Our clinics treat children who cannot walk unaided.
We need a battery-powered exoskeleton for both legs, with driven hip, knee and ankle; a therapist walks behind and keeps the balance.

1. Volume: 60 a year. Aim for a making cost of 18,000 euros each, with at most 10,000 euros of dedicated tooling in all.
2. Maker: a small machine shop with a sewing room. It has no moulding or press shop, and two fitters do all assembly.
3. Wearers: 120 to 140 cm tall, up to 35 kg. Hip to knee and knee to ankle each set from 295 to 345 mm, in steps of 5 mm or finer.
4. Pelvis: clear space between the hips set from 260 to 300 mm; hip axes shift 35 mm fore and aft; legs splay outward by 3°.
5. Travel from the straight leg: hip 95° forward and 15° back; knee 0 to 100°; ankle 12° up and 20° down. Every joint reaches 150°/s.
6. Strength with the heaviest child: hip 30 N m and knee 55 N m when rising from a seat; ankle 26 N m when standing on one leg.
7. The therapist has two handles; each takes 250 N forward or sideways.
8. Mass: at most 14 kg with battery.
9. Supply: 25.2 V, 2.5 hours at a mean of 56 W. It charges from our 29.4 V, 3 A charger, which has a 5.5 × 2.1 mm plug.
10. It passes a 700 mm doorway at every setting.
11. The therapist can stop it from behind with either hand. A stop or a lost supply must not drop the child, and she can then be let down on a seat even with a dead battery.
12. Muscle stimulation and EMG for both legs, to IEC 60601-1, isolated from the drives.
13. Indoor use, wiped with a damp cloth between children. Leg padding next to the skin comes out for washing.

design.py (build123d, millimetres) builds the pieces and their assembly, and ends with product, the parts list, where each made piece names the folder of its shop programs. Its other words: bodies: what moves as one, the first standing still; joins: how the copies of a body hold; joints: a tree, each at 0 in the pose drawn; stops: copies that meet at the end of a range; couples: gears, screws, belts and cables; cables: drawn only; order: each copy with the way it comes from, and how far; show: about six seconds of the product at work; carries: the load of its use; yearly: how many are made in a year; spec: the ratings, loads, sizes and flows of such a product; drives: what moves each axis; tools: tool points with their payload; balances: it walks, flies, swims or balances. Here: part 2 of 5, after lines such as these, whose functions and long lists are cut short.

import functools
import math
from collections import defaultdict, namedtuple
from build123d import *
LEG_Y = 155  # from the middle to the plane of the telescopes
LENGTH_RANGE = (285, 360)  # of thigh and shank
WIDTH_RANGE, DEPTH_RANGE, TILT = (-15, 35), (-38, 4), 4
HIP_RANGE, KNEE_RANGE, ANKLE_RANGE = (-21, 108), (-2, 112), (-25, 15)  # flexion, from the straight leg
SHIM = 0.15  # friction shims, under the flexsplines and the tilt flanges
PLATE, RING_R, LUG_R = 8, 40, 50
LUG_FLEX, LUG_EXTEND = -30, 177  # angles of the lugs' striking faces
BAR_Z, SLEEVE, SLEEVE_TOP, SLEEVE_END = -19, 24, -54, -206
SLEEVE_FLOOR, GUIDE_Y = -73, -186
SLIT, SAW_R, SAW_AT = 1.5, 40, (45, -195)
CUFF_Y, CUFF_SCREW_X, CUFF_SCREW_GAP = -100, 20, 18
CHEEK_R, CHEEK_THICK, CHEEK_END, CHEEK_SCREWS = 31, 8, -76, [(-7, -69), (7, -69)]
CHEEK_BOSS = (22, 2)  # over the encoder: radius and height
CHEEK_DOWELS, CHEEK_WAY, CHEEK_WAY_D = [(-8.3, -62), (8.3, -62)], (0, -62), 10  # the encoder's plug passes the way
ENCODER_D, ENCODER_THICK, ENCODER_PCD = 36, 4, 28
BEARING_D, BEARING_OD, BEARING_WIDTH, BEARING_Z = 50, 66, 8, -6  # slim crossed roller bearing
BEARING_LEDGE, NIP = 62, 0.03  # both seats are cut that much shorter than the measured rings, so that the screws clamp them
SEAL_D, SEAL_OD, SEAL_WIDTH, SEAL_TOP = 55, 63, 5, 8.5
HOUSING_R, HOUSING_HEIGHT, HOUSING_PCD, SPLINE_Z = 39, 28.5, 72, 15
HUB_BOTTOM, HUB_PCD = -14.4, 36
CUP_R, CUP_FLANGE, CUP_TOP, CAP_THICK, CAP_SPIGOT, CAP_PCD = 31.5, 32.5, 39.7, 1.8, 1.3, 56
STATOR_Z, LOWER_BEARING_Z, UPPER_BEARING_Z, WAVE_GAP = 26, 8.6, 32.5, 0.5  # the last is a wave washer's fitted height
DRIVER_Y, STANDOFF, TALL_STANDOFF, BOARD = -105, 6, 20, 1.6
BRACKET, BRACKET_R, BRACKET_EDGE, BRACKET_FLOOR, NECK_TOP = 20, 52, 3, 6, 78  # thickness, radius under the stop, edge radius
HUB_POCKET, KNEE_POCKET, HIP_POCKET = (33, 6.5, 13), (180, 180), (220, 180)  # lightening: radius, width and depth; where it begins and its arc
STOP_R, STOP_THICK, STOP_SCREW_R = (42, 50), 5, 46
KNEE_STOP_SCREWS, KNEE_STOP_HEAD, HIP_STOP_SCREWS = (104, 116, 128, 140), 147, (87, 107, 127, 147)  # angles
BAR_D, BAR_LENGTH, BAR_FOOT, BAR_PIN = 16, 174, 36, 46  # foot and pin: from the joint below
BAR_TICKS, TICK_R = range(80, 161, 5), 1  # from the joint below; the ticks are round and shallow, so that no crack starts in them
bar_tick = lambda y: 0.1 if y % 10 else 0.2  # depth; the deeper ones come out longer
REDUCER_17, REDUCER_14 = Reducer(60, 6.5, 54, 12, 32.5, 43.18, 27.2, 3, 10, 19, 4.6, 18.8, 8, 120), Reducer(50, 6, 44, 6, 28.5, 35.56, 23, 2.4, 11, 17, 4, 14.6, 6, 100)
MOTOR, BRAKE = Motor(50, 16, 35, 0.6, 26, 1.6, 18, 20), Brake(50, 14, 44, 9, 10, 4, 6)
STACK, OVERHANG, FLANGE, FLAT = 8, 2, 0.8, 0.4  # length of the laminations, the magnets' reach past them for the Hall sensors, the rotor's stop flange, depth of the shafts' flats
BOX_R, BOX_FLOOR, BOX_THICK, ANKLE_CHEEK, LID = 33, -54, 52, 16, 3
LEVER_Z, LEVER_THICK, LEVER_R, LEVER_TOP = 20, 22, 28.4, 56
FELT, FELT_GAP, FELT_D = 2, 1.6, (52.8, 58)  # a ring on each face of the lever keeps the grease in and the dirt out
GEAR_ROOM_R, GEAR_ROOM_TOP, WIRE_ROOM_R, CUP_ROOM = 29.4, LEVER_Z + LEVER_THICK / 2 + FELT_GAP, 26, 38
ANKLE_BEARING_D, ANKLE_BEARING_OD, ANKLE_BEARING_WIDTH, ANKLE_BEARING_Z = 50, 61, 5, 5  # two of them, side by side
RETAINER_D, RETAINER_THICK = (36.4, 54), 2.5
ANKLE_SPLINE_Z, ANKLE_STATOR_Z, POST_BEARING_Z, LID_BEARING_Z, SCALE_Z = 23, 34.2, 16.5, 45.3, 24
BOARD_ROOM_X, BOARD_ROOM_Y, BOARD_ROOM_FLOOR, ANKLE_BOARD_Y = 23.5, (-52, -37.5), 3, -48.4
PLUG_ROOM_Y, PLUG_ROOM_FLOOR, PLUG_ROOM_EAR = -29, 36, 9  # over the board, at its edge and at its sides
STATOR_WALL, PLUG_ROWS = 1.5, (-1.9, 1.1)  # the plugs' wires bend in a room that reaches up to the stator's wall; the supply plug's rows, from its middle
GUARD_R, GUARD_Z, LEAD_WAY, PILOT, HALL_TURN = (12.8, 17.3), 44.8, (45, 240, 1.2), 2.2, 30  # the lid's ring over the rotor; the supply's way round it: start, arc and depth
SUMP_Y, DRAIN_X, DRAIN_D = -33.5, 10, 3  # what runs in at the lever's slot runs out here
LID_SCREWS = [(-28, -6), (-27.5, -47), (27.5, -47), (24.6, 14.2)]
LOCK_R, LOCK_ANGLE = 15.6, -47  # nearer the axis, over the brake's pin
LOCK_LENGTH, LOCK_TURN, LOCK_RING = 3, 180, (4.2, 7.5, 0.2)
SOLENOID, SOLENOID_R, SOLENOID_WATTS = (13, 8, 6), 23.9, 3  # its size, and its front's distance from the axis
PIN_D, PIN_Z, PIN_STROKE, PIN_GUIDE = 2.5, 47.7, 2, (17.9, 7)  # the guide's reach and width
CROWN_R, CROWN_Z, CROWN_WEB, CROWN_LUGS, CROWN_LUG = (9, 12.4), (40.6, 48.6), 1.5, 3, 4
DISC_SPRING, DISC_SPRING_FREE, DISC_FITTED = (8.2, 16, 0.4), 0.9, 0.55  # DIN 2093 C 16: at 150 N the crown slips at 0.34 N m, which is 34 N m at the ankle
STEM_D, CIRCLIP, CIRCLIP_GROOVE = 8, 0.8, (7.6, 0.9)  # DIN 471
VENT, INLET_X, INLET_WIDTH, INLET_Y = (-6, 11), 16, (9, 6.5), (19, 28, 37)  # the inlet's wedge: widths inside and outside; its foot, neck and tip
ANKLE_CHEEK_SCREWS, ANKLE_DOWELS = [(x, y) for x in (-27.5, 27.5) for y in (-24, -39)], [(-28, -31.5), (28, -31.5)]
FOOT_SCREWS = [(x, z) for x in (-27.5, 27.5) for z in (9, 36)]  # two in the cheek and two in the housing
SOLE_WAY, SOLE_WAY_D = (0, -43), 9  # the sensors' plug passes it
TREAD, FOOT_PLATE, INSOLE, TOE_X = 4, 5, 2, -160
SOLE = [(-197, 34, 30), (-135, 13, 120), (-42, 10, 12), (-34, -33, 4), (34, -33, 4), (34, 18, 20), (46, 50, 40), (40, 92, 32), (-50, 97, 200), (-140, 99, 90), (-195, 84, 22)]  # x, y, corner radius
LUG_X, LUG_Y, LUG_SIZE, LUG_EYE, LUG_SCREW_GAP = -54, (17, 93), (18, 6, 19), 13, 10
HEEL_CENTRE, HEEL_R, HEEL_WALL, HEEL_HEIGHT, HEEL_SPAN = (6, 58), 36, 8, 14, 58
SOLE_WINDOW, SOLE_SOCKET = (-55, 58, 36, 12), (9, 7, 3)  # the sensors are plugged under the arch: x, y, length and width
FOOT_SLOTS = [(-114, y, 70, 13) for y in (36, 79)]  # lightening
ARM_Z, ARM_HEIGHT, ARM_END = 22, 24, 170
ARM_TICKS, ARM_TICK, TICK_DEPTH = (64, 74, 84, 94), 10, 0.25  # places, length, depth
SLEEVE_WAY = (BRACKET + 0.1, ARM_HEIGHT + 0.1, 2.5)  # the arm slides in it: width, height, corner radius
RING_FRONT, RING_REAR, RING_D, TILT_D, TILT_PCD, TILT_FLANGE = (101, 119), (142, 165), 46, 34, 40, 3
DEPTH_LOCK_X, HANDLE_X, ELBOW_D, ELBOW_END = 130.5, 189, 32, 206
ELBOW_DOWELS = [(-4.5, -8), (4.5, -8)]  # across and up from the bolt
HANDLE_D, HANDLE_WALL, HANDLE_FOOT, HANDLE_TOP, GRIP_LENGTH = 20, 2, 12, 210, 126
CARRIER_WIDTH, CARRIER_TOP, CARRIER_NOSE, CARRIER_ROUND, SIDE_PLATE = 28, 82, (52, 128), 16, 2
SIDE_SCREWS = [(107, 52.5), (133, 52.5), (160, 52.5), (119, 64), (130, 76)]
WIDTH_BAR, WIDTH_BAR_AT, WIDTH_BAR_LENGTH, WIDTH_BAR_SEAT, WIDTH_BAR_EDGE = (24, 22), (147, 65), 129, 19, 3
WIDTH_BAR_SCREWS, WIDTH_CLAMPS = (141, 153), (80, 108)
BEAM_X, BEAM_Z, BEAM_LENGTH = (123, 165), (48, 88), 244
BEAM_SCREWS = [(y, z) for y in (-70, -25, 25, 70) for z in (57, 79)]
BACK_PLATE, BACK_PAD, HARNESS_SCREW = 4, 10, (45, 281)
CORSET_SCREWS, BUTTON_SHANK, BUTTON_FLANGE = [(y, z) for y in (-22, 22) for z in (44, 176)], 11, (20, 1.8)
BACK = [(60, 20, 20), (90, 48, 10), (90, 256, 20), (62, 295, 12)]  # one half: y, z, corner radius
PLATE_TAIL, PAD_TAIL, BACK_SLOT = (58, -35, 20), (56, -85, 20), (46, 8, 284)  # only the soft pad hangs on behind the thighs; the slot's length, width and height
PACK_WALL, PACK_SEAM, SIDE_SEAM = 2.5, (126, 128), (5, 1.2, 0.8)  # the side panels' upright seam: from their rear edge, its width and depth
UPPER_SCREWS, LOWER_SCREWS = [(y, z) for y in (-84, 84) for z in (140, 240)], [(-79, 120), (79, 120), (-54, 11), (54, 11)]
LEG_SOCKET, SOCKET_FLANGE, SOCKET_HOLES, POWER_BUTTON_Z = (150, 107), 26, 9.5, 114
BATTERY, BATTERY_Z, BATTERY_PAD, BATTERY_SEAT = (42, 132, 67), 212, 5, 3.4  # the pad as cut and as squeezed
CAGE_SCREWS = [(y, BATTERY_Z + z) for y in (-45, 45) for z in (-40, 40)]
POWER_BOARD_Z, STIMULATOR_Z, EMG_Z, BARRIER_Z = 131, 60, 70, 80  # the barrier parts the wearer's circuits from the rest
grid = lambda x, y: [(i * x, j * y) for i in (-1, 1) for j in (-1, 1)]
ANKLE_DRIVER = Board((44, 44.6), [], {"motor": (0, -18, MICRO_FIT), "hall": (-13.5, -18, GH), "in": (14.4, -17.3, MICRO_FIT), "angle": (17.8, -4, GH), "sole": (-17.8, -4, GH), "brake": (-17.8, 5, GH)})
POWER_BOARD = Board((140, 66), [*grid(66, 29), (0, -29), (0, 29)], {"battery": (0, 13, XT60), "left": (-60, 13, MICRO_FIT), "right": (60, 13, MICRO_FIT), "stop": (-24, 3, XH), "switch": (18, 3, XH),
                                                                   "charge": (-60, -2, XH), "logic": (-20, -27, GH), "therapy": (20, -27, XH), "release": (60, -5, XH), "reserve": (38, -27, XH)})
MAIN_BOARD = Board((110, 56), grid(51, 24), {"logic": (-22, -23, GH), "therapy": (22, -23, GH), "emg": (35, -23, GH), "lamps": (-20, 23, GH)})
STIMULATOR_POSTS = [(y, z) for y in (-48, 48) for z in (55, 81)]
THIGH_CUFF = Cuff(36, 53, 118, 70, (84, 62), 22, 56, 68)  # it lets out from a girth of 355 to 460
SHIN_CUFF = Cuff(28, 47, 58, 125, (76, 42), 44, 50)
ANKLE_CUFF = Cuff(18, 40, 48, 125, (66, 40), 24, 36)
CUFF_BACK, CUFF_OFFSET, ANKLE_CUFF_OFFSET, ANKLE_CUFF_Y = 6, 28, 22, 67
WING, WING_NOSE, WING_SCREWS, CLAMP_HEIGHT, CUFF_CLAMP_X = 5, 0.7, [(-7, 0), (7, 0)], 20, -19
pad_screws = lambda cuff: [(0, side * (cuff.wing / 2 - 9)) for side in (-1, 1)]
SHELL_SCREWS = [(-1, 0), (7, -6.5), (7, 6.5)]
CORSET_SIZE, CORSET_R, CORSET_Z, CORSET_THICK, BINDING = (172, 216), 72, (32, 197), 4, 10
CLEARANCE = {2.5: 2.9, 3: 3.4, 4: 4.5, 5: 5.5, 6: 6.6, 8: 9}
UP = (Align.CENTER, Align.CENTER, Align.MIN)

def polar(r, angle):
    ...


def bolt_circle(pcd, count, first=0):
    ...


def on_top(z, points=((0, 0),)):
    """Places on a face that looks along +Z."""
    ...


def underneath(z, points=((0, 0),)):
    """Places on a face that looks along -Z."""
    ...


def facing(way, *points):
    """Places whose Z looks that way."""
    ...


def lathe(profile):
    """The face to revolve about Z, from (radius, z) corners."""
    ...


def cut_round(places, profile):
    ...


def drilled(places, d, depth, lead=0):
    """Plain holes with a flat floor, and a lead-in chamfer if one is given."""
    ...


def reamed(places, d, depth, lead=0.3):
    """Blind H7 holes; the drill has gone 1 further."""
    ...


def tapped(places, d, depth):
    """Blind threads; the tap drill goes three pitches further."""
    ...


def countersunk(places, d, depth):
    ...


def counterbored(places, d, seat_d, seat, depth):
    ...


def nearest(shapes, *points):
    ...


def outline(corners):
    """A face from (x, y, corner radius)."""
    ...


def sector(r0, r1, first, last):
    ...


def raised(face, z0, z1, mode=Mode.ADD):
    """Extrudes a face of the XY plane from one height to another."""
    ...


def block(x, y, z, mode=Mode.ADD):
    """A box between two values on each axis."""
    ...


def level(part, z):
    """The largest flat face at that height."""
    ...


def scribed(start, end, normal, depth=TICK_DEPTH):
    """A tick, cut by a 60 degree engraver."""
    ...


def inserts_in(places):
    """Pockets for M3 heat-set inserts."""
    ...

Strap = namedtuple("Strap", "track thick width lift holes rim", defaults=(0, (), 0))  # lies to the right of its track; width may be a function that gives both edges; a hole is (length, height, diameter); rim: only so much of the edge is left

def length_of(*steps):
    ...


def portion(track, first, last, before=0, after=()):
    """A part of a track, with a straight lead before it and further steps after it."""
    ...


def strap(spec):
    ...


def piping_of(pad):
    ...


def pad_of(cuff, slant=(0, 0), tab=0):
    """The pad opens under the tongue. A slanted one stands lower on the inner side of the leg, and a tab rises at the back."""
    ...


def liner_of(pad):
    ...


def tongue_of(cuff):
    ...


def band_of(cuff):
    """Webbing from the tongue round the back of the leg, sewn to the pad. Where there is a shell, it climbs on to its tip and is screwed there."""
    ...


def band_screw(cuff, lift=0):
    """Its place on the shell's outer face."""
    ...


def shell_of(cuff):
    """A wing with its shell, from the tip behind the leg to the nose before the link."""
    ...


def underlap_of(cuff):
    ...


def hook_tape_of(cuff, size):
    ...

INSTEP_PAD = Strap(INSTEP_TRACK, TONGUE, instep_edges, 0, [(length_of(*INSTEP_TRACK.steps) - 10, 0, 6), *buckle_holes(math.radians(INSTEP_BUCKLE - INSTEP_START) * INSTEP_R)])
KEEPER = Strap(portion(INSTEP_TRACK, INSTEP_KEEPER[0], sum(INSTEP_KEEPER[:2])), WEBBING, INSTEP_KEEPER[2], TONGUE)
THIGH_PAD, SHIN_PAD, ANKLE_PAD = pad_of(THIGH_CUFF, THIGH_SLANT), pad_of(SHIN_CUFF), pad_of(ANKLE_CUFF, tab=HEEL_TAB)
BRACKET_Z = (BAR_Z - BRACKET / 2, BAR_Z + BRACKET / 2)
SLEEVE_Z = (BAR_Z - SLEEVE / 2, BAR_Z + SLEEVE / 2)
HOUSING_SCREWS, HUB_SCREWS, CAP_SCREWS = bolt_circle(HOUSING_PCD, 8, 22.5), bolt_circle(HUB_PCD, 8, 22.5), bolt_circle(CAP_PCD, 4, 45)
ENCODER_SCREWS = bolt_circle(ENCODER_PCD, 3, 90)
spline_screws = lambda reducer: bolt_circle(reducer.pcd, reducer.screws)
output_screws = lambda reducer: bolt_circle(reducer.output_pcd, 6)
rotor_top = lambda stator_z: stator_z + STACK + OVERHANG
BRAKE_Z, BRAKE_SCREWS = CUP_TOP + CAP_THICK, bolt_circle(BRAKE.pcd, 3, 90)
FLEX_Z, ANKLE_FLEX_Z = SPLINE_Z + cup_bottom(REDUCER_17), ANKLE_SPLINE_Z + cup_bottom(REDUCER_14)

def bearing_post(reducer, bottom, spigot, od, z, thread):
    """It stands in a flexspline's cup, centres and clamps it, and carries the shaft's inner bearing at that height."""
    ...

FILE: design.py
def make_motor_cap():  # its boss holds a sealed bearing inside the rotor, and the brake stands dry on its back
    spigot, seat, face = MOTOR.od / 2 + 0.01, UPPER_BEARING_Z + 5 + WAVE_GAP, CUP_TOP - CAP_SPIGOT
    with BuildPart() as cap:
        revolve(lathe([(6.75, BRAKE_Z), (6.75, seat), (8, seat), (8, UPPER_BEARING_Z, 0.3), (10.3, UPPER_BEARING_Z, 0.3), (10.3, face), (spigot, face, 0.3), (spigot, CUP_TOP), (CUP_R, CUP_TOP), (CUP_R, BRAKE_Z, 0.3)]), Axis.Z)
        raised(outline([(-13, -11.5, 3.2), (13, -11.5, 3.2), (28.5, -27, 0), (-28.5, -27, 0)]), face, CUP_TOP, Mode.SUBTRACT)  # room for the Hall board
        countersunk(on_top(BRAKE_Z, CAP_SCREWS), 2.5, CAP_THICK)
        drilled(on_top(BRAKE_Z, BRAKE_SCREWS), 2.5, BRAKE_Z - face)
    return cap.part


def shaft_flats(reducer, spline_z):
    """Where the flats for the wave generator's set screws begin and end, under the shaft's shoulder."""
    shoulder = spline_z + reducer.width + reducer.rise
    return shoulder - 4.4, shoulder - 0.4


def rotor_seat(reducer, spline_z, stator_z, end):
    """A rotor shaft's profile from its inner end to the rim of the flange that the rotor is bonded against."""
    r, hub, shoulder, top = reducer.shaft / 2 + 0.003, MOTOR.bore / 2 - 0.015, spline_z + reducer.width + reducer.rise, rotor_top(stator_z)
    return [(0, end), (r, end, 0.3), (r, shoulder), (hub, shoulder, 0.5), (hub, top), (hub + 1.5, top), (hub + 1.5, top + FLANGE)]


def flats_on(reducer, spline_z):
    r = reducer.shaft / 2
    block((r - FLAT, r + 1), (-r, r), shaft_flats(reducer, spline_z), Mode.SUBTRACT)
    block((-r, r), (-r - 1, FLAT - r), shaft_flats(reducer, spline_z), Mode.SUBTRACT)


BRAKE_HUB_Z = BRAKE_Z + 0.5


def make_rotor_shaft():
    r, face, stub, end = REDUCER_17.shaft / 2 + 0.003, rotor_top(STATOR_Z) + FLANGE, BRAKE.bore / 2 - 0.015, BRAKE_HUB_Z + BRAKE.hub_height
    with BuildPart() as shaft:
        revolve(lathe([*rotor_seat(REDUCER_17, SPLINE_Z, STATOR_Z, LOWER_BEARING_Z), (r, face), (r, BRAKE_HUB_Z, 0.3), (stub, BRAKE_HUB_Z), (stub, end, 0.3), (0, end)]), Axis.Z)
        cut_round(on_top(0), [(r, face), (11, face), (11, UPPER_BEARING_Z - 0.7), (5.2, UPPER_BEARING_Z - 0.7), (5.2, UPPER_BEARING_Z), (r, UPPER_BEARING_Z)])  # the outer bearing lies in the rotor
        block((stub - FLAT, r), (-r, r), (BRAKE_HUB_Z, end), Mode.SUBTRACT)
        flats_on(REDUCER_17, SPLINE_Z)
    return shaft.part


def make_encoder_cheek():
    face, crown = SLEEVE_Z[0], SLEEVE_Z[0] - CHEEK_THICK - CHEEK_BOSS[1]
    with BuildSketch() as plan:
        Circle(CHEEK_R)
        add(outline([(-SLEEVE / 2, 0, 0), (-SLEEVE / 2, CHEEK_END, 5), (SLEEVE / 2, CHEEK_END, 5), (SLEEVE / 2, 0, 0)]))
        fillet(nearest(plan.vertices(), (-12, -28), (12, -28)), 16)
    with BuildPart() as cheek:
        raised(plan.face(), face - CHEEK_THICK, face)
        chamfer(level(cheek, face - CHEEK_THICK).outer_wire().edges(), 2)
        revolve(lathe([(0, crown), (CHEEK_BOSS[0], crown, 0.8), (CHEEK_BOSS[0], face - CHEEK_THICK), (0, face - CHEEK_THICK)]), Axis.Z)
        with BuildSketch(Plane.XY.offset(face)):  # the encoder's pocket and the way of its cable
            Circle(ENCODER_D / 2 + 0.2)
            with Locations((0, CHEEK_WAY[1] / 2)):
                SlotCenterToCenter(-CHEEK_WAY[1], 5, rotation=90)
        extrude(amount=-ENCODER_THICK - 1, mode=Mode.SUBTRACT)
        countersunk(underneath(crown, ENCODER_SCREWS), 2.5, CHEEK_THICK)
        drilled(underneath(face - CHEEK_THICK, CHEEK_SCREWS), CLEARANCE[4], CHEEK_THICK)
        reamed(on_top(face, CHEEK_DOWELS), 3, 4)  # the dowels keep the encoder within 0.1 of the axis
    return cheek.part


def bracket_hub(part, stop_screws, pocket):
    """What knee bracket and pelvic arm share: round edges, the seat for the output hub, and the threads of the stop."""
    with Locations((0, 0, BRACKET_Z[1])):
        Cylinder(SEAL_D / 2, BEARING_Z + NIP - BRACKET_Z[1], align=UP)
    drilled(on_top(BEARING_Z + NIP), BEARING_D, BEARING_Z + NIP - HUB_BOTTOM, 0.4)
    cut_round(underneath(BRACKET_Z[0]), [(6, 0), (23.5, 0), (23.5, BRACKET_Z[0] - HUB_BOTTOM + BRACKET_FLOOR), (6, BRACKET_Z[0] - HUB_BOTTOM + BRACKET_FLOOR)])
    drilled(underneath(BRACKET_Z[0]), 6.1, 3)  # for the encoder's magnet, which is magnetised across its diameter
    drilled(on_top(HUB_BOTTOM, HUB_SCREWS), CLEARANCE[4], BRACKET_FLOOR)
    tapped(on_top(BRACKET_Z[1], [polar(STOP_SCREW_R, a) for a in stop_screws]), 4, 8.5)
    for z in BRACKET_Z:
        fillet(level(part, z).outer_wire().edges(), BRACKET_EDGE)
    r, width, depth = HUB_POCKET
    with BuildSketch(Plane.XY.offset(BRACKET_Z[1])) as lightening:  # under the link, on the side away from the load
        SlotArc(CenterArc((0, 0), r, *pocket), width)
    extrude(lightening.sketch, amount=-depth, mode=Mode.SUBTRACT)


@functools.cache
def make_knee_bracket_a():
    neck = BRACKET / 2
    with BuildSketch() as plan:
        with BuildLine():
            disc = ThreePointArc(*[polar(RING_R, angle) for angle in (KNEE_STOP_HEAD, 270, 22)])
            rim = CenterArc((0, 0), BRACKET_R, 134, KNEE_STOP_HEAD - 134)
            flank, brow = disc @ 1 + (disc % 1) * 29, rim @ 0 - (rim % 0) * ((BRACKET_R * math.cos(math.radians(46)) - neck) / math.sin(math.radians(46)))
            Line(rim @ 1, disc @ 0)
            Polyline(disc @ 1, flank, (neck, 66), (neck, NECK_TOP), (-neck, NECK_TOP), brow, rim @ 0)
        make_face()
        fillet(nearest(plan.vertices(), (neck, 66), brow), 22)
        fillet(nearest(plan.vertices(), flank), 60)
        fillet(nearest(plan.vertices(), polar(RING_R, KNEE_STOP_HEAD)), 3.2)
    with BuildPart() as bracket:
        raised(plan.face(), *BRACKET_Z)
        bracket_hub(bracket, KNEE_STOP_SCREWS, KNEE_POCKET)
        reamed(facing((0, 1, 0), (0, NECK_TOP, BAR_Z)), BAR_D, NECK_TOP - BAR_FOOT, 0.4)
        drilled(on_top(BRACKET_Z[1], [(0, BAR_PIN)]), 4, BRACKET)
    return bracket.part


def make_knee_bracket_b():
    return mirror(make_knee_bracket_a(), Plane.YZ)


ARM_STOP_X = RING_FRONT[0] - TILT_FLANGE + DEPTH_RANGE[0] - 2.75  # an M3 head meets the tilt sleeve's flange


@functools.cache
def make_pelvic_arm_a():
    low, high, face = ARM_Z - ARM_HEIGHT / 2, ARM_Z + ARM_HEIGHT / 2, BRACKET_Z[1]
    with BuildSketch() as plan:
        Circle(RING_R)
        add(sector(0, BRACKET_R, 76, 164))
        Polygon((0, 0), polar(RING_R, 37), polar(BRACKET_R, 76), align=None)
        Polygon((0, low), (0, high), (-ARM_END, high), (-ARM_END, low), align=None)
        fillet(nearest(plan.vertices(), (-39, high), (-39, low)), 10)
    with BuildPart() as arm:
        raised(plan.face(), *BRACKET_Z)
        bracket_hub(arm, HIP_STOP_SCREWS, HIP_POCKET)
        tapped(facing((-1, 0, 0), (-ARM_END, ARM_Z, BAR_Z)), 8, 17)
        reamed(facing((-1, 0, 0), *[(-ARM_END, ARM_Z + up, BAR_Z + side) for side, up in ELBOW_DOWELS]), 4, 6)
        tapped(underneath(BRACKET_Z[0], [(-ARM_STOP_X, ARM_Z)]), 3, 7)
        raised(outline([(x, ARM_Z + y, 5.5) for x, y in ((-146, -6), (-66, -6), (-66, 6), (-146, 6))]), BRACKET_Z[0], BAR_Z + 4, Mode.SUBTRACT)  # lightening
        scribed((-ARM_TICKS[0], ARM_Z, face), (-ARM_TICKS[-1], ARM_Z, face), (0, 0, 1))
        for x in ARM_TICKS:
            scribed((-x, ARM_Z - ARM_TICK / 2, face), (-x, ARM_Z + ARM_TICK / 2, face), (0, 0, 1))
    return arm.part


def make_pelvic_arm_b():
    return mirror(make_pelvic_arm_a(), Plane.YZ)


def stop_arc(flexion):
    """Its ends stand a degree past the joint's range."""
    return LUG_FLEX + flexion[1] + 1, LUG_EXTEND + flexion[0] - 1


@functools.cache
def make_knee_stop_a():
    first, last = stop_arc(KNEE_RANGE)
    with BuildPart() as stop:
        raised(sector(*STOP_R, first, last), BRACKET_Z[1], BRACKET_Z[1] + STOP_THICK)
        raised(sector(*STOP_R, KNEE_STOP_HEAD + 1, last), BAR_Z - 3, BRACKET_Z[1])
        drilled(on_top(BRACKET_Z[1] + STOP_THICK, [polar(STOP_SCREW_R, a) for a in KNEE_STOP_SCREWS]), 4.2, STOP_THICK)
    return stop.part


def make_knee_stop_b():
    return mirror(make_knee_stop_a(), Plane.YZ)


def make_hip_stop():
    with BuildPart() as stop:
        raised(sector(*STOP_R, *stop_arc(HIP_RANGE)), 0, STOP_THICK)
        drilled(on_top(STOP_THICK, [polar(STOP_SCREW_R, a) for a in HIP_STOP_SCREWS]), 4.2, STOP_THICK)
    return stop.part


BAR_GROUND, GROOVE, GROOVE_DEPTH = BAR_D - 0.04, 4.1, 2
BAR_GROOVE = [length + GUIDE_Y - BAR_FOOT for length in LENGTH_RANGE]  # where the guide screw stands at each end of the travel


def make_telescope_bar():
    """Along Y from its foot; the scale looks along +Z, the guide groove along -Z."""
    r = BAR_GROUND / 2
    with BuildPart() as bar:
        with BuildSketch(Plane.XZ):
            Circle(r)
        extrude(amount=-BAR_LENGTH)
        chamfer(bar.edges().filter_by(GeomType.CIRCLE), 0.5)
        with BuildSketch(Plane.XY.offset(GROOVE_DEPTH - BAR_D / 2)):
            with Locations((0, sum(BAR_GROOVE) / 2)):
                SlotCenterToCenter(BAR_GROOVE[1] - BAR_GROOVE[0], GROOVE, rotation=90)
        extrude(amount=-GROOVE_DEPTH, mode=Mode.SUBTRACT)
        drilled(on_top(r, [(0, BAR_PIN - BAR_FOOT)]), 4, BAR_D)
        with Locations(*[Pos(0, y - BAR_FOOT, r + TICK_R - bar_tick(y)) * Rot(0, 90, 0) for y in BAR_TICKS]):
            Cylinder(TICK_R, BAR_D / 2, mode=Mode.SUBTRACT)
    return bar.part


# ================================================================ Ankle and foot

LID_Z = BOX_THICK - LID


def box_plan():
    with BuildSketch() as plan:
        with BuildLine():
            arch = CenterArc((0, 0), BOX_R, 0, 180)
            FilletPolyline(arch @ 1, (-BOX_R, BOX_FLOOR), (BOX_R, BOX_FLOOR), arch @ 0, radius=1.5)
        make_face()
    return plan.face()


ANKLE_BEARING_TOP, WIRE_FLOOR = ANKLE_BEARING_Z + 2 * ANKLE_BEARING_WIDTH, ANKLE_STATOR_Z + STACK
DRAINS, LOCK_SCREW = [(side * DRAIN_X, SUMP_Y) for side in (-1, 1)], polar(LOCK_R, LOCK_ANGLE)


def board_room(top=BOARD_ROOM_Y[1], x=(-BOARD_ROOM_X, BOARD_ROOM_X)):
    return outline([(x[0], BOARD_ROOM_Y[0], 4.2), (x[1], BOARD_ROOM_Y[0], 4.2), (x[1], top, 4.2), (x[0], top, 4.2)])


def on_pin(first, last, width, corner):
    """A rectangle along the brake's pin, between two distances from the axis."""
    return Rot(0, 0, LOCK_ANGLE) * outline([(first, -width / 2, corner), (last, -width / 2, corner), (last, width / 2, corner), (first, width / 2, corner)])


def inlet_wedge(foot, tip):
    """About X = 0. It widens inward, so a pull on the cable draws it tight."""
    (wide, narrow), (root, neck, _) = INLET_WIDTH, INLET_Y
    half = [(wide / 2, foot, 0)] * (foot < root) + [(wide / 2, root, 0), (narrow / 2, neck, 0), (narrow / 2, tip, 0)]
    return outline(half + [(-x, y, r) for x, y, r in reversed(half)])


@functools.cache
def make_ankle_housing_left():
    half = LEVER_THICK / 2
    with BuildSketch() as gear_room:  # the slot's flanks stop the lever three degrees past its range
        Circle(GEAR_ROOM_R)
        forward, back = Rot(0, 0, ANKLE_RANGE[1] + 3), Rot(0, 0, ANKLE_RANGE[0] - 3)
        Polygon(*[(turn * Pos(x, y)).position for turn, x, y in ((back, half, 0), (back, half, 45), (forward, -half, 45), (forward, -half, 0))], align=None)
        with Locations((0, SUMP_Y / 2)):  # the sump: the encoder's potted reader stands in it, and a wall parts it from the board's room
            Rectangle(2 * DRAIN_X + 5, -SUMP_Y)
        with Locations(*DRAINS):
            Circle(2.5)
    with BuildSketch() as wire_room:
        Circle(WIRE_ROOM_R)
        with Locations((0, BOARD_ROOM_Y[1] / 2)):
            Rectangle(2 * BOARD_ROOM_X, -BOARD_ROOM_Y[1])
        add(Pos(INLET_X, 0) * inlet_wedge(0, BOX_R))
        add(on_pin(0, SOLENOID_R + SOLENOID[0] + 1, SOLENOID[1] + 1.2, 2.2))
    with BuildSketch() as bend_room:
        add(outline([(-BOARD_ROOM_X, BOARD_ROOM_Y[1] - 5, 0), (BOARD_ROOM_X, BOARD_ROOM_Y[1] - 5, 0), (BOARD_ROOM_X, 0, 0), (-BOARD_ROOM_X, 0, 0)]))
        Circle(MOTOR.od / 2 + STATOR_WALL, mode=Mode.SUBTRACT)
        fillet(bend_room.vertices().group_by(Axis.Y)[-1], 2.2)
    with BuildPart() as housing:
        raised(box_plan(), ANKLE_CHEEK, LID_Z)
        revolve(lathe([(0, ANKLE_BEARING_TOP - NIP), (ANKLE_BEARING_OD / 2 - 0.02, ANKLE_BEARING_TOP - NIP, 0.3), (ANKLE_BEARING_OD / 2 - 0.02, ANKLE_CHEEK), (0, ANKLE_CHEEK)]), Axis.Z)  # the pilot clamps the outer rings
        raised(gear_room.face(), 0, GEAR_ROOM_TOP, Mode.SUBTRACT)
        raised(board_room(), ANKLE_CHEEK, LID_Z, Mode.SUBTRACT)
        for side in (-1, 1):
            raised(board_room(PLUG_ROOM_Y, (side * BOARD_ROOM_X, side * (BOARD_ROOM_X - PLUG_ROOM_EAR))), ANKLE_CHEEK, LID_Z, Mode.SUBTRACT)
        raised(bend_room.face(), PLUG_ROOM_FLOOR, LID_Z, Mode.SUBTRACT)
        raised(wire_room.face(), WIRE_FLOOR, LID_Z, Mode.SUBTRACT)
        drilled(on_top(WIRE_FLOOR), MOTOR.od + 0.05, STACK, 0.4)
        drilled(on_top(WIRE_FLOOR), MOTOR.od - 1.4, 12)
        drilled(on_top(PLUG_ROOM_FLOOR, [(0, SUMP_Y + 2)]), 2.5, 4)  # the reader's lead is potted in it
        tapped(on_top(LID_Z, LID_SCREWS), 3, 6)
        tapped(underneath(ANKLE_CHEEK, ANKLE_CHEEK_SCREWS), 4, 10.5)
        reamed(underneath(ANKLE_CHEEK, ANKLE_DOWELS), 3, 5.5)
        tapped(facing((0, -1, 0), *[(x, BOX_FLOOR, z) for x, z in FOOT_SCREWS if z > ANKLE_CHEEK]), 4, 9)
    return housing.part


def make_ankle_housing_right():
    return mirror(make_ankle_housing_left(), Plane.YZ)


def make_ankle_cheek():
    """The box's inner wall: a cup that carries the bearings' outer rings and the flexspline. Its face to the housing is sealed with flange sealant."""
    seat, floor, boss = ANKLE_BEARING_OD / 2, ANKLE_BEARING_Z - RETAINER_THICK - 0.4, REDUCER_14.boss / 2
    with BuildPart() as cheek:
        raised(box_plan(), 0, ANKLE_CHEEK)
        chamfer(level(cheek, 0).outer_wire().edges(), 1)
        cut_round(on_top(0), [(0, ANKLE_CHEEK), (seat + 0.3, ANKLE_CHEEK), (seat, ANKLE_CHEEK - 0.3), (seat, ANKLE_BEARING_Z), (seat - 2, ANKLE_BEARING_Z), (seat - 2, floor), (boss, floor), (boss, ANKLE_FLEX_Z - SHIM), (0, ANKLE_FLEX_Z - SHIM)])
        drilled(on_top(ANKLE_FLEX_Z), REDUCER_14.bore, 2)
        raised(board_room(), BOARD_ROOM_FLOOR, ANKLE_CHEEK, Mode.SUBTRACT)
        countersunk(underneath(0, output_screws(REDUCER_14)), 3, ANKLE_FLEX_Z)
        countersunk(underneath(0, ANKLE_CHEEK_SCREWS), 4, ANKLE_CHEEK)
        drilled(on_top(ANKLE_CHEEK, ANKLE_DOWELS), 3.1, 3)  # blind, so that the dowels are captive
        drilled(underneath(0, [SOLE_WAY]), SOLE_WAY_D, BOARD_ROOM_FLOOR)
        drilled(underneath(0, DRAINS), DRAIN_D, ANKLE_CHEEK)
        tapped(facing((0, -1, 0), *[(x, BOX_FLOOR, z) for x, z in FOOT_SCREWS if z < ANKLE_CHEEK]), 4, 9)
    return cheek.part


def make_felt_ring():
    with BuildPart() as ring:
        with BuildSketch():
            Circle(FELT_D[1] / 2)
            Circle(FELT_D[0] / 2, mode=Mode.SUBTRACT)
        extrude(amount=FELT)
    return ring.part


def make_ankle_lever():
    """Its hub stands in the bearings, and its neck steps over the cheek's rim."""
    half, root, seat, foot = LEVER_THICK / 2, ANKLE_BEARING_TOP + FELT_GAP, ANKLE_BEARING_D / 2 - 0.005, ANKLE_BEARING_Z + NIP
    low, high = LEVER_Z - half, LEVER_Z + half
    with BuildSketch() as plan:
        Circle(LEVER_R)
        add(outline([(-half, 0, 0), (half, 0, 0), (half, LEVER_TOP, 2), (-half, LEVER_TOP, 2)]))
        fillet(nearest(plan.vertices(), (-half, 26), (half, 26)), 3.2)
    with BuildPart() as lever:
        raised(plan.face(), low, high)
        drilled(underneath(low), 2 * BOX_R + 1.2, root - low)
        for z in (low, high):
            chamfer(level(lever, z).outer_wire().edges(), 0.5)
        revolve(lathe([(0, foot), (seat, foot, 0.4), (seat, ANKLE_BEARING_TOP), (seat + 1.2, ANKLE_BEARING_TOP), (seat + 1.2, root), (0, root)]), Axis.Z)
        drilled(on_top(high), CUP_ROOM, high)
        drilled(on_top(high), REDUCER_14.od, high - ANKLE_SPLINE_Z + SHIM, 0.4)
        drilled(on_top(ANKLE_SPLINE_Z, spline_screws(REDUCER_14)), CLEARANCE[3], ANKLE_SPLINE_Z)
        reamed(facing((0, 1, 0), (0, LEVER_TOP, LEVER_Z)), BAR_D, LEVER_TOP - BAR_FOOT, 0.4)
        drilled(underneath(low, [(0, BAR_PIN)]), 4, LEVER_THICK)
    return lever.part


def make_bearing_retainer():  # its screws go through the lever into the circular spline, and clamp the inner rings
    with BuildPart() as ring:
        with BuildSketch():
            Circle(RETAINER_D[1] / 2)
            Circle(RETAINER_D[0] / 2, mode=Mode.SUBTRACT)
        extrude(amount=RETAINER_THICK)
        countersunk(underneath(0, spline_screws(REDUCER_14)), 3, RETAINER_THICK)
    return ring.part


def make_bearing_post():
    return bearing_post(REDUCER_14, ANKLE_FLEX_Z, 1.3, 13, POST_BEARING_Z, 6)


CIRCLIP_Z = CROWN_Z[0] + CROWN_WEB + DISC_FITTED
CIRCLIP_SEAT = (CIRCLIP_Z + CIRCLIP - CIRCLIP_GROOVE[1], CIRCLIP_Z + CIRCLIP)


def make_ankle_shaft():  # the rotor is bonded on its hub, and the brake's crown slips on the hub's face
    r, hub, stem, groove = REDUCER_14.shaft / 2 + 0.003, MOTOR.bore / 2 - 0.015, STEM_D / 2 - 0.025, CIRCLIP_GROOVE[0] / 2
    shoulder, end, (low, high) = ANKLE_SPLINE_Z + REDUCER_14.width + REDUCER_14.rise, LID_BEARING_Z + 5, CIRCLIP_SEAT
    with BuildPart() as shaft:
        revolve(lathe([(0, POST_BEARING_Z), (r, POST_BEARING_Z, 0.3), (r, shoulder), (hub + 1.5, shoulder, 0.3), (hub + 1.5, ANKLE_STATOR_Z), (hub, ANKLE_STATOR_Z), (hub, CROWN_Z[0], 0.4), (stem, CROWN_Z[0]),
                       (stem, low), (groove, low), (groove, high), (stem, high), (stem, LID_BEARING_Z, 0.3), (r, LID_BEARING_Z), (r, end, 0.3), (0, end)]), Axis.Z)
        flats_on(REDUCER_14, ANKLE_SPLINE_Z)
    return shaft.part


def make_brake_crown():  # it bears on the hub with its rim only
    (inner, outer), (foot, top), web = CROWN_R, CROWN_Z, CROWN_Z[0] + CROWN_WEB
    with BuildSketch() as lugs:
        with PolarLocations(outer, CROWN_LUGS):
            Rectangle(outer, CROWN_LUG)
    with BuildPart() as crown:
        revolve(lathe([(STEM_D / 2, foot + 0.3), (inner, foot + 0.3), (inner, foot), (outer, foot), (outer, top), (inner, top), (inner, web), (STEM_D / 2, web, 0.3)]), Axis.Z)
        with BuildSketch(Plane.XY.offset(web)) as gaps:
            Circle(outer + 1)
            add(lugs.sketch, mode=Mode.SUBTRACT)
        extrude(gaps.sketch, amount=top - web, mode=Mode.SUBTRACT)
    return crown.part


PIN_PLACE = Rot(0, 0, LOCK_ANGLE) * Pos(PIN_GUIDE[0], 0, PIN_Z) * Rot(0, 90, 0)  # the mouth of the pin's guide

@functools.cache
def make_ankle_lid_left():
    mouth, seat, (start, arc, depth), (length, width, thick) = LID_BEARING_Z + 0.4, LID_BEARING_Z + 5 + WAVE_GAP, LEAD_WAY, SOLENOID
    inner, outer, guide = GUARD_R[1], WIRE_ROOM_R - PILOT, PIN_GUIDE[0] - GUARD_R[0]
    with BuildSketch() as guard:  # it keeps the leads off the rotor, and guides the brake's pin
        Circle(GUARD_R[1])
        add(on_pin(0, PIN_GUIDE[0], PIN_GUIDE[1], 1))
        Circle(GUARD_R[0], mode=Mode.SUBTRACT)
    with BuildSketch() as way:
        SlotArc(CenterArc((0, 0), (inner + outer) / 2, start, arc), outer - inner)
        add(outline([(-20, -31, 4), (8.5, -31, 4), (8.5, -20, 0), (0, -20, 0), (-20, -8, 0)]))
    with BuildPart() as lid:
        raised(box_plan(), LID_Z, BOX_THICK)
        chamfer(level(lid, BOX_THICK).outer_wire().edges(), 1)
        raised(way.face(), LID_Z, LID_Z + depth, Mode.SUBTRACT)
        for ends in ((80, 190), (-10, 25)):  # pilot
            raised(sector(outer, WIRE_ROOM_R - 0.03, *ends), LID_Z - 1.5, LID_Z)
        raised(guard.face(), GUARD_Z, LID_Z + depth)
        with Locations((0, 0, mouth)):  # for the outer bearing
            Cylinder(8, LID_Z - mouth, align=UP)
        drilled(underneath(mouth), 13, seat - mouth, 0.3)
        raised(on_pin(SOLENOID_R, SOLENOID_R + length + guide + 0.1, width + 0.1, 1.5), LID_Z, PIN_Z + thick / 2, Mode.SUBTRACT)  # the solenoid slides along it to its front wall
        drilled([PIN_PLACE], PIN_D, guide + 0.5)
        countersunk(on_top(BOX_THICK, LID_SCREWS), 3, LID)
        drilled(on_top(BOX_THICK, [LOCK_SCREW]), LOCK_RING[1] + 0.1, LOCK_RING[2])
        cut_round(on_top(0, [LOCK_SCREW]), [(0, BOX_THICK), (2, BOX_THICK), (2, LID_Z - 0.1), (1.65, LID_Z - 0.1), (1.65, PIN_Z - 0.2), (0, PIN_Z - 0.8)])  # M4, down to the pin, whose cradle it leaves
        drilled(on_top(BOX_THICK, [VENT]), 11.2, 0.6)
        drilled(on_top(BOX_THICK, [(VENT[0] + 1, VENT[1] - 2)]), 2.5, LID)
    return lid.part


def make_ankle_lid_right():
    return mirror(make_ankle_lid_left(), Plane.YZ)


BOARD_Z = (BOARD_ROOM_FLOOR + 1 + LID_Z) / 2


def make_board_tray():  # a drawer that the lid shuts in: the driver lies in its grooves, and is drawn out to be plugged
    z, half, floor, top = (BOARD_ROOM_FLOOR + 1, LID_Z - 0.2), BOARD_ROOM_X - 0.25, BOARD_ROOM_Y[0], BOARD_ROOM_Y[1] - 0.25
    inner = ANKLE_DRIVER.size[0] / 2 - 1
    with BuildPart() as tray:
        raised(outline([(-half, floor, 4.3), (half, floor, 4.3), (half, top, 4.3), (-half, top, 4.3)]), BOARD_ROOM_FLOOR, z[1])
        raised(outline([(-inner, floor + 1, 2), (inner, floor + 1, 2), (inner, 0, 0), (-inner, 0, 0)]), 0, z[1], Mode.SUBTRACT)
        block((-inner - 1.2, inner + 1.2), (ANKLE_BOARD_Y, ANKLE_BOARD_Y + BOARD + 0.3), z, Mode.SUBTRACT)
    return tray.part


FOOT_TOP = TREAD + FOOT_PLATE
BOX_SCREWS = [(x, LEVER_Z - z) for x, z in FOOT_SCREWS]
LUG_SCREWS = [(LUG_X + side * LUG_SCREW_GAP / 2, y) for y in LUG_Y for side in (-1, 1)]
HEEL_SCREWS = [tuple(Vector(HEEL_CENTRE) + Vector(polar(HEEL_R - HEEL_WALL / 2, a)))[:2] for a in (-40, 40)]


@functools.cache
def make_tread_left():
    with BuildPart() as tread:
        raised(outline(SOLE), 0, TREAD)
        with BuildSketch():  # the ankle's screws are reached through these slots
            for pair in (BOX_SCREWS[:2], BOX_SCREWS[2:]):
                SlotArc(Edge.make_line(*pair), 9.5)
        extrude(amount=TREAD, mode=Mode.SUBTRACT)
    return tread.part


def make_tread_right():
    return mirror(make_tread_left(), Plane.XZ)


@functools.cache
def make_toe_cap_left():
    with BuildPart() as cap:
        raised(outline(SOLE), TREAD, TREAD + 8)
        block((TOE_X - 0.5, 100), (-50, 120), (0, 20), Mode.SUBTRACT)
    return cap.part


def make_toe_cap_right():
    return mirror(make_toe_cap_left(), Plane.XZ)


@functools.cache
def make_foot_plate_left():
    with BuildPart() as plate:
        raised(outline(SOLE), TREAD, FOOT_TOP)
        block((-250, TOE_X), (-50, 120), (0, 20), Mode.SUBTRACT)
        with BuildSketch(Plane.XY.offset(TREAD)):
            for x, y, length, width in (SOLE_WINDOW, *FOOT_SLOTS):
                with Locations((x, y)):
                    SlotOverall(length, width)
        extrude(amount=FOOT_PLATE, mode=Mode.SUBTRACT)
        countersunk(underneath(TREAD, BOX_SCREWS), 4, FOOT_PLATE)
        countersunk(underneath(TREAD, LUG_SCREWS + HEEL_SCREWS), 3, FOOT_PLATE)
    return plate.part


def make_foot_plate_right():
    return mirror(make_foot_plate_left(), Plane.XZ)


@functools.cache
def make_insole_left():
    x, y = HEEL_CENTRE
    with BuildSketch() as plan:
        Polygon((TOE_X, 27), (-125, 20), (-80, 21), (-20, 22), (x, y - 27.5), (x, y + 27.5), (-40, 89), (-80, 89), (-125, 93), (TOE_X, 88), align=None)
        with Locations(HEEL_CENTRE):
            Circle(27.5)
    with BuildPart() as insole:
        raised(plan.face(), FOOT_TOP, FOOT_TOP + INSOLE)
    return insole.part


def make_insole_right():
    return mirror(make_insole_left(), Plane.XZ)


def make_heel_stop():
    with BuildPart() as heel:
        raised(sector(HEEL_R - HEEL_WALL, HEEL_R, -HEEL_SPAN, HEEL_SPAN), 0, HEEL_HEIGHT)
        fillet(level(heel, HEEL_HEIGHT).edges().filter_by(GeomType.CIRCLE), 2.5)
        inserts_in(underneath(0, [(x - HEEL_CENTRE[0], y - HEEL_CENTRE[1]) for x, y in HEEL_SCREWS]))
    return heel.part


def make_strap_lug():
    length, thick, height = LUG_SIZE
    with BuildPart() as lug:
        extrude(Plane.XZ * outline([(-length / 2, 0, 0), (length / 2, 0, 0), (length / 2, height, 7), (-length / 2, height, 7)]), amount=thick / 2, both=True)
        drilled(facing((0, 1, 0), (0, thick / 2, LUG_EYE)), 5, thick)
        tapped(underneath(0, [(side * LUG_SCREW_GAP / 2, 0) for side in (-1, 1)]), 3, 6)
    return lug.part


def make_instep_pad():
    return strap(INSTEP_PAD)


def make_instep_piping():
    return strap(piping_of(INSTEP_PAD))


def make_instep_keeper():
    return strap(KEEPER)


# ================================================================ Cuffs

BLOCK_FOOT, BLOCK_SEAT = BAR_Z + PLATE - CUFF_OFFSET, 6.5
BLOCK_SCREWS = [(-CUFF_SCREW_X, side * CUFF_SCREW_GAP / 2) for side in (-1, 1)]
on_wing = lambda y, points: facing((0, 1, 0), *[(x, y, z) for x, z in points])


def make_cuff_block():
    """Stands on the link behind the sleeve and reaches over it."""
    half = CUFF_SCREW_GAP / 2 + 7
    with BuildPart() as saddle:
        extrude(Plane.XZ.offset(WING) * outline([(-27, -half, 5), (13, -12, 5), (13, 12, 5), (-27, half, 5)]), amount=-BLOCK_FOOT - WING, dir=(0, -1, 0))
        block((-SLEEVE / 2 - 1, 20), (BLOCK_FOOT, SLEEVE / 2 - CUFF_OFFSET + 0.5), (-half, half), Mode.SUBTRACT)
        counterbored(on_wing(-WING, BLOCK_SCREWS), 5, 9.5, BLOCK_SEAT, -BLOCK_FOOT)
        drilled(on_wing(-WING, SHELL_SCREWS), 4, 12)
    return saddle.part


CUFF_CLAMP_FACE = -ANKLE_CUFF_OFFSET - SLEEVE / 2 + 2


def make_cuff_clamp():
    y, half = -ANKLE_CUFF_OFFSET, SLEEVE / 2
    plan = [(half, -WING, 1), (-half, -WING, 1), (-half, y + 10, 4.2), (-26, y + 10, 3), (-26, CUFF_CLAMP_FACE, 3), (-13, CUFF_CLAMP_FACE, 0), (-8, y - half, 4), (half, y - half, 5)]
    with BuildPart() as clamp:
        raised(outline(plan), -CLAMP_HEIGHT / 2, CLAMP_HEIGHT / 2)
        drilled(on_top(CLAMP_HEIGHT / 2, [(0, y)]), BAR_D, CLAMP_HEIGHT, 0.4)
        block((-30, 0), (y - SLIT / 2, y + SLIT / 2), (-CLAMP_HEIGHT, CLAMP_HEIGHT), Mode.SUBTRACT)
        drilled(facing((0, -1, 0), (CUFF_CLAMP_X, CUFF_CLAMP_FACE, 0)), CLEARANCE[5], 10)
        drilled(facing((0, 1, 0), (CUFF_CLAMP_X, y + 10, 0)), 5, 10)
        tapped(on_wing(-WING, WING_SCREWS), 4, 6.5)
    return clamp.part


def shelled_wing(cuff):
    """One plate: flat on the cuff block, and rolled round the back of the leg, outside the pad."""
    spec, half, nose = shell_of(cuff), cuff.wing / 2, cuff.eye + 11
    arc = portion(spec.track, 0, length_of(spec.track.steps[0]))
    share = length_of(*arc.steps) / length_of(*spec.track.steps)
    taper = strap(Strap(arc, WING + 2, lambda u: spec.width(u * share), -1))
    with BuildPart() as plate:
        add(strap(Strap(arc, WING, cuff.wing + 2)))
        add(taper, mode=Mode.INTERSECT)
        extrude(Plane.XZ * outline([(-CUFF_BACK, -half, 0), (nose, -half, WING_NOSE * half), (nose, half, WING_NOSE * half), (-CUFF_BACK, half, 0)]), amount=WING, dir=(0, -1, 0))
        countersunk(on_wing(0, SHELL_SCREWS), 4, WING)
        drilled(on_wing(0, [(cuff.eye, 0)]), 5, WING)
        drilled(on_wing(0, pad_screws(cuff)), 4, WING)
        drilled([band_screw(cuff)], 5, WING + 0.5)
    return plate.part


def make_thigh_wing():
    return shelled_wing(THIGH_CUFF)


def make_shin_wing():
    return shelled_wing(SHIN_CUFF)


def make_ankle_wing():
    """In its own plane: X forward, Z toward the leg."""
    cuff = ANKLE_CUFF
    half, nose = cuff.wing / 2, cuff.eye + 11
    with BuildPart() as plate:
        raised(outline([(-15, -half + 6, 6), (nose, -half, WING_NOSE * half), (nose, half, WING_NOSE * half), (-15, half - 6, 6)]), -WING, 0)
        countersunk(on_top(0, WING_SCREWS), 4, WING)
        drilled(on_top(0, [(cuff.eye, 0)]), 5, WING)
        drilled(on_top(0, pad_screws(cuff)), 4, WING)
    return plate.part


def make_thigh_underlap():
    return strap(underlap_of(THIGH_CUFF))


def make_thigh_piping():
    return strap(piping_of(tongue_of(THIGH_CUFF)))


def make_shin_piping():
    return strap(piping_of(tongue_of(SHIN_CUFF)))


def make_ankle_piping():
    return strap(piping_of(tongue_of(ANKLE_CUFF)))


def make_thigh_tape():
    return strap(hook_tape_of(THIGH_CUFF, "Thigh"))


def make_shin_tape():
    return strap(hook_tape_of(SHIN_CUFF, "Shin"))


@functools.cache
def make_thigh_pad_left():
    return strap(THIGH_PAD)


def make_thigh_pad_right():
    return mirror(make_thigh_pad_left(), Plane.XY)


@functools.cache
def make_thigh_liner_left():
    return strap(liner_of(THIGH_PAD))


def make_thigh_liner_right():
    return mirror(make_thigh_liner_left(), Plane.XY)


def make_shin_pad():
    return strap(SHIN_PAD)


def make_shin_liner():
    return strap(liner_of(SHIN_PAD))


@functools.cache
def make_ankle_pad_left():
    return strap(ANKLE_PAD)


def make_ankle_pad_right():
    return mirror(make_ankle_pad_left(), Plane.XY)


def make_ankle_liner():
    return strap(liner_of(pad_of(ANKLE_CUFF)))


def make_thigh_tongue():
    return strap(tongue_of(THIGH_CUFF))


def make_shin_tongue():
    return strap(tongue_of(SHIN_CUFF))


def make_ankle_tongue():
    return strap(tongue_of(ANKLE_CUFF))


def make_thigh_band():
    return strap(band_of(THIGH_CUFF))


def make_shin_band():
    return strap(band_of(SHIN_CUFF))


def make_ankle_band():
    return strap(band_of(ANKLE_CUFF))


# ================================================================ Pelvis

across = lambda y, points: facing((0, math.copysign(1, y), 0), *[(x, y, z) for x, z in points])
on_back = lambda x, way, points: facing((way, 0, 0), *[(x, y, z) for y, z in points])
TILT_SCREWS = bolt_circle(TILT_PCD, 6, 30)
POWER_POSTS = [(y, POWER_BOARD_Z + z) for y, z in POWER_BOARD.holes]
MAIN_POSTS, CAGE_REAR = [(y, BATTERY_Z + z) for y, z in MAIN_BOARD.holes], BEAM_X[0] + BATTERY_SEAT + BATTERY[0] + PACK_WALL
SOCKET_SCREWS = grid(SOCKET_HOLES, SOCKET_HOLES)
CARRIER_SEAT = CARRIER_WIDTH / 2 - WIDTH_BAR_SEAT


def carrier_side(bottom):
    return outline([(RING_FRONT[0], bottom, 0), (RING_REAR[1], bottom, 0), (RING_REAR[1], CARRIER_TOP, CARRIER_ROUND), (CARRIER_NOSE[1], CARRIER_TOP, 8), (RING_FRONT[0], CARRIER_NOSE[0] + 2, 6)])


@functools.cache
def make_carrier_left():
    """Y is measured from the leg plane."""
    half = CARRIER_WIDTH / 2
    with BuildSketch() as end_view:
        with Locations((0, ARM_Z)):
            Circle(RING_D / 2)
        Polygon((-half, ARM_Z), (half, ARM_Z), (half, CARRIER_TOP), (-half, CARRIER_TOP), align=None)
        fillet(nearest(end_view.vertices(), (-half, 40), (half, 40)), 6.2)
    with BuildPart() as carrier:
        extrude(Plane.XZ * carrier_side(-10), amount=RING_D, both=True)
        extrude(Plane.YZ * end_view.face(), amount=200, dir=(1, 0, 0), mode=Mode.INTERSECT)
        extrude(Plane.XZ * outline([(RING_FRONT[1], -10, 0), (RING_REAR[0], -10, 0), (RING_REAR[0], BEAM_Z[0], 4.2), (RING_FRONT[1], BEAM_Z[0], 4.2)]), amount=RING_D, both=True, mode=Mode.SUBTRACT)
        drilled(on_back(RING_FRONT[0], -1, [(0, ARM_Z)]), TILT_D, 80, 0.5)
        tapped(on_back(RING_FRONT[0], -1, [(y, ARM_Z + z) for y, z in TILT_SCREWS]), 3, 8)
        with BuildSketch(Plane.XZ.offset(-half)):  # socket for the width bar
            with Locations(WIDTH_BAR_AT):
                RectangleRounded(*WIDTH_BAR, 3.1)
        extrude(amount=WIDTH_BAR_SEAT, mode=Mode.SUBTRACT)
        counterbored(across(-half, [(x, WIDTH_BAR_AT[1]) for x in WIDTH_BAR_SCREWS]), 5, 9.5, 5, 10)
        tapped(across(-half, SIDE_SCREWS), 3, 5)
    return carrier.part


def make_carrier_right():
    return mirror(make_carrier_left(), Plane.XZ)


def make_side_plate():
    half = CARRIER_WIDTH / 2
    with BuildPart() as plate:
        extrude(Plane.XZ.offset(half) * carrier_side(BEAM_Z[0] - 1), amount=SIDE_PLATE, dir=(0, -1, 0))
        drilled(across(-half - SIDE_PLATE, SIDE_SCREWS), CLEARANCE[3], SIDE_PLATE)
        drilled(across(-half - SIDE_PLATE, [(WIDTH_BAR_SCREWS[1], WIDTH_BAR_AT[1])]), 10, SIDE_PLATE)
    return plate.part


TILT_LENGTH = ARM_END - DEPTH_RANGE[1] - RING_FRONT[0]


def make_tilt_sleeve():
    """Along Z from the flange's seat; X points outward, to the lock screw."""
    r = TILT_D / 2 - 0.025
    with BuildPart() as sleeve:
        revolve(lathe([(0, -TILT_FLANGE), (RING_D / 2, -TILT_FLANGE, 0.4), (RING_D / 2, -SHIM), (r, -SHIM), (r, TILT_LENGTH, 0.6), (0, TILT_LENGTH)]), Axis.Z)
        with BuildSketch():
            RectangleRounded(*SLEEVE_WAY)
        extrude(amount=80, both=True, mode=Mode.SUBTRACT)
        with BuildSketch():  # the slots give the side tilt
            for k in range(len(TILT_SCREWS)):
                SlotArc(CenterArc((0, 0), TILT_PCD / 2, 30 + 60 * k - TILT + 0.3, 2 * TILT - 0.6), 3.2)
        extrude(amount=-TILT_FLANGE, mode=Mode.SUBTRACT)
        drilled(facing((1, 0, 0), (TILT_D / 2, 0, DEPTH_LOCK_X - RING_FRONT[0])), 6, TILT_D / 2)
    return sleeve.part


COLLAR_WIDTH, COLLAR_D = RING_REAR[0] - RING_FRONT[1] - 0.6, 43


def make_collar():
    half = COLLAR_WIDTH / 2
    with BuildPart() as collar:
        revolve(lathe([(TILT_D / 2, -half, 0.5), (COLLAR_D / 2, -half, 1.5), (COLLAR_D / 2, half, 1.5), (TILT_D / 2, half, 0.5)]), Axis.Z)
        drilled(facing((1, 0, 0), (COLLAR_D / 2, 0, 0)), 6.2, 10)
    return collar.part


def make_handle_elbow():
    """Along Z from the pelvic arm's end; the handle stands along +X."""
    length, r = ELBOW_END - ARM_END, ELBOW_D / 2
    with BuildPart() as elbow:
        revolve(lathe([(CLEARANCE[8] / 2, 0), (13.5, 0, 0.5), (13.5, 5), (r, 5, 1.5), (r, length, 2.5), (CLEARANCE[8] / 2, length)]), Axis.Z)
        drilled(facing((1, 0, 0), (r, 0, HANDLE_X - ARM_END)), HANDLE_D + 0.1, r + ARM_Z - HANDLE_FOOT)
        drilled(underneath(0, [(up, side) for side, up in ELBOW_DOWELS]), 4.1, 5)
    return elbow.part


def make_handle_tube():
    with BuildPart() as tube:
        with BuildSketch():
            Circle(HANDLE_D / 2)
            Circle(HANDLE_D / 2 - HANDLE_WALL, mode=Mode.SUBTRACT)
        extrude(amount=HANDLE_TOP - HANDLE_FOOT)
        drilled(facing((1, 0, 0), (HANDLE_D / 2, 0, ARM_Z - HANDLE_FOOT)), CLEARANCE[8], HANDLE_D)
    return tube.part


WIDTH_BAR_FOOT = LEG_Y - CARRIER_SEAT  # from the middle


def make_width_bar():  # along -Y from its seat in the carrier
    first, last = WIDTH_BAR_FOOT - WIDTH_CLAMPS[1] + WIDTH_RANGE[0] + 0.3, WIDTH_BAR_FOOT - WIDTH_CLAMPS[0] + WIDTH_RANGE[1] - 0.3
    with BuildPart() as bar:
        with Locations((0, -WIDTH_BAR_LENGTH / 2, 0)):
            Box(WIDTH_BAR[0] - 0.06, WIDTH_BAR_LENGTH, WIDTH_BAR[1] - 0.06)
        for face in bar.faces().filter_by(Plane.XY):
            chamfer(level(bar, face.center().Z).edges(), WIDTH_BAR_EDGE)  # clear of the socket's round corners
        with BuildSketch():
            with Locations((0, -(first + last) / 2)):
                SlotCenterToCenter(last - first, CLEARANCE[6], rotation=90)
        extrude(amount=WIDTH_BAR[1], both=True, mode=Mode.SUBTRACT)
        tapped(facing((0, 1, 0), *[(x - WIDTH_BAR_AT[0], 0, 0) for x in WIDTH_BAR_SCREWS]), 5, 13)
    return bar.part


CHANNEL_TOP = WIDTH_BAR_AT[1] + WIDTH_BAR[1] / 2 - 0.03


def make_pelvic_beam():
    half = BEAM_LENGTH / 2
    with BuildPart() as beam:
        block(BEAM_X, (-half, half), BEAM_Z)
        chamfer(level(beam, BEAM_Z[1]).edges(), 1.5)
        block((WIDTH_BAR_AT[0] - WIDTH_BAR[0] / 2 - 0.03, WIDTH_BAR_AT[0] + WIDTH_BAR[0] / 2 + 0.03), (-half, half), (BEAM_Z[0], CHANNEL_TOP), Mode.SUBTRACT)
        raised(outline([(x, y, 7) for x, y in ((137, -66), (157, -66), (157, 66), (137, 66))]), CHANNEL_TOP, BEAM_Z[1], Mode.SUBTRACT)  # lightening
        drilled(on_top(BEAM_Z[1], [(WIDTH_BAR_AT[0], side * y) for y in WIDTH_CLAMPS for side in (-1, 1)]), 6, BEAM_Z[1] - CHANNEL_TOP)
        tapped(on_back(BEAM_X[0], -1, BEAM_SCREWS), 4, 7.5)
        drilled(on_back(BEAM_X[1], 1, STIMULATOR_POSTS), 3, 8)
    return beam.part


def back_outline(tail):
    return outline([tail, *BACK, *[(-y, z, r) for y, z, r in reversed([tail, *BACK])]])


def make_back_plate():
    """In its own plane: X across, Y up, Z to the rear. It is the closed wall between the child and the battery."""
    length, width, height = BACK_SLOT
    with BuildPart() as plate:
        raised(back_outline(PLATE_TAIL), -BACK_PLATE, 0)
        with BuildSketch():
            with Locations((0, height)):
                SlotOverall(length, width)
            with Locations((0, -11)):  # lightening, under the backpack
                RectangleRounded(92, 28, 12)
        extrude(amount=-BACK_PLATE, mode=Mode.SUBTRACT)
        countersunk(underneath(-BACK_PLATE, BEAM_SCREWS), 4, BACK_PLATE)
        countersunk(underneath(-BACK_PLATE, UPPER_SCREWS + LOWER_SCREWS + CAGE_SCREWS), 3, BACK_PLATE)
        drilled(on_top(0, POWER_POSTS), 3, BACK_PLATE)
        drilled(on_top(0, CORSET_SCREWS), 4, BACK_PLATE)
        drilled(on_top(0, [(side * HARNESS_SCREW[0], HARNESS_SCREW[1]) for side in (-1, 1)]), 5, BACK_PLATE)
    return plate.part


def make_back_pad():
    with BuildPart() as pad:
        raised(back_outline(PAD_TAIL), -BACK_PLATE - BACK_PAD, -BACK_PLATE)
        drilled(on_top(-BACK_PLATE, CORSET_SCREWS), BUTTON_SHANK, BACK_PAD)
        drilled(on_top(-BACK_PLATE, UPPER_SCREWS + LOWER_SCREWS + CAGE_SCREWS), 8, BACK_PAD)  # the pack is opened through these
    return pad.part


BUTTON_LENGTH, BUTTON_SEAT = BACK_PAD + CORSET_THICK, 5.5


def make_corset_button():  # stands on the back plate; its flange sinks flush into the corset and holds it
    (d, thick), r, bore = BUTTON_FLANGE, BUTTON_SHANK / 2, CLEARANCE[4] / 2
    with BuildPart() as button:
        revolve(lathe([(bore, 0), (r, 0, 0.4), (r, BUTTON_LENGTH - thick), (d / 2, BUTTON_LENGTH - thick), (d / 2, BUTTON_LENGTH, 0.8), (4, BUTTON_LENGTH), (4, BUTTON_SEAT), (bore, BUTTON_SEAT)]), Axis.Z)
    return button.part


def pack_body(rows, inset=0, corner=0):
    """A faceted body through the rows, open toward the back plate."""
    front = BEAM_X[0] - 5
    with BuildPart() as body:
        sections = []
        for z, side, depth, flat, rear in rows:
            half = [(front, side - inset, 0), (depth - inset / 2, side - inset, corner), (rear - inset, flat - inset / 4, corner)]
            sections.append(Pos(0, 0, z) * outline([(x, -y, r) for x, y, r in half] + half[::-1]))
        loft(sections, ruled=True)
    return body.part


def pack_bosses(points):
    with Locations(*on_back(BEAM_X[0], 1, points)):
        Cylinder(5, 9, align=UP)
    inserts_in(on_back(BEAM_X[0], -1, points))
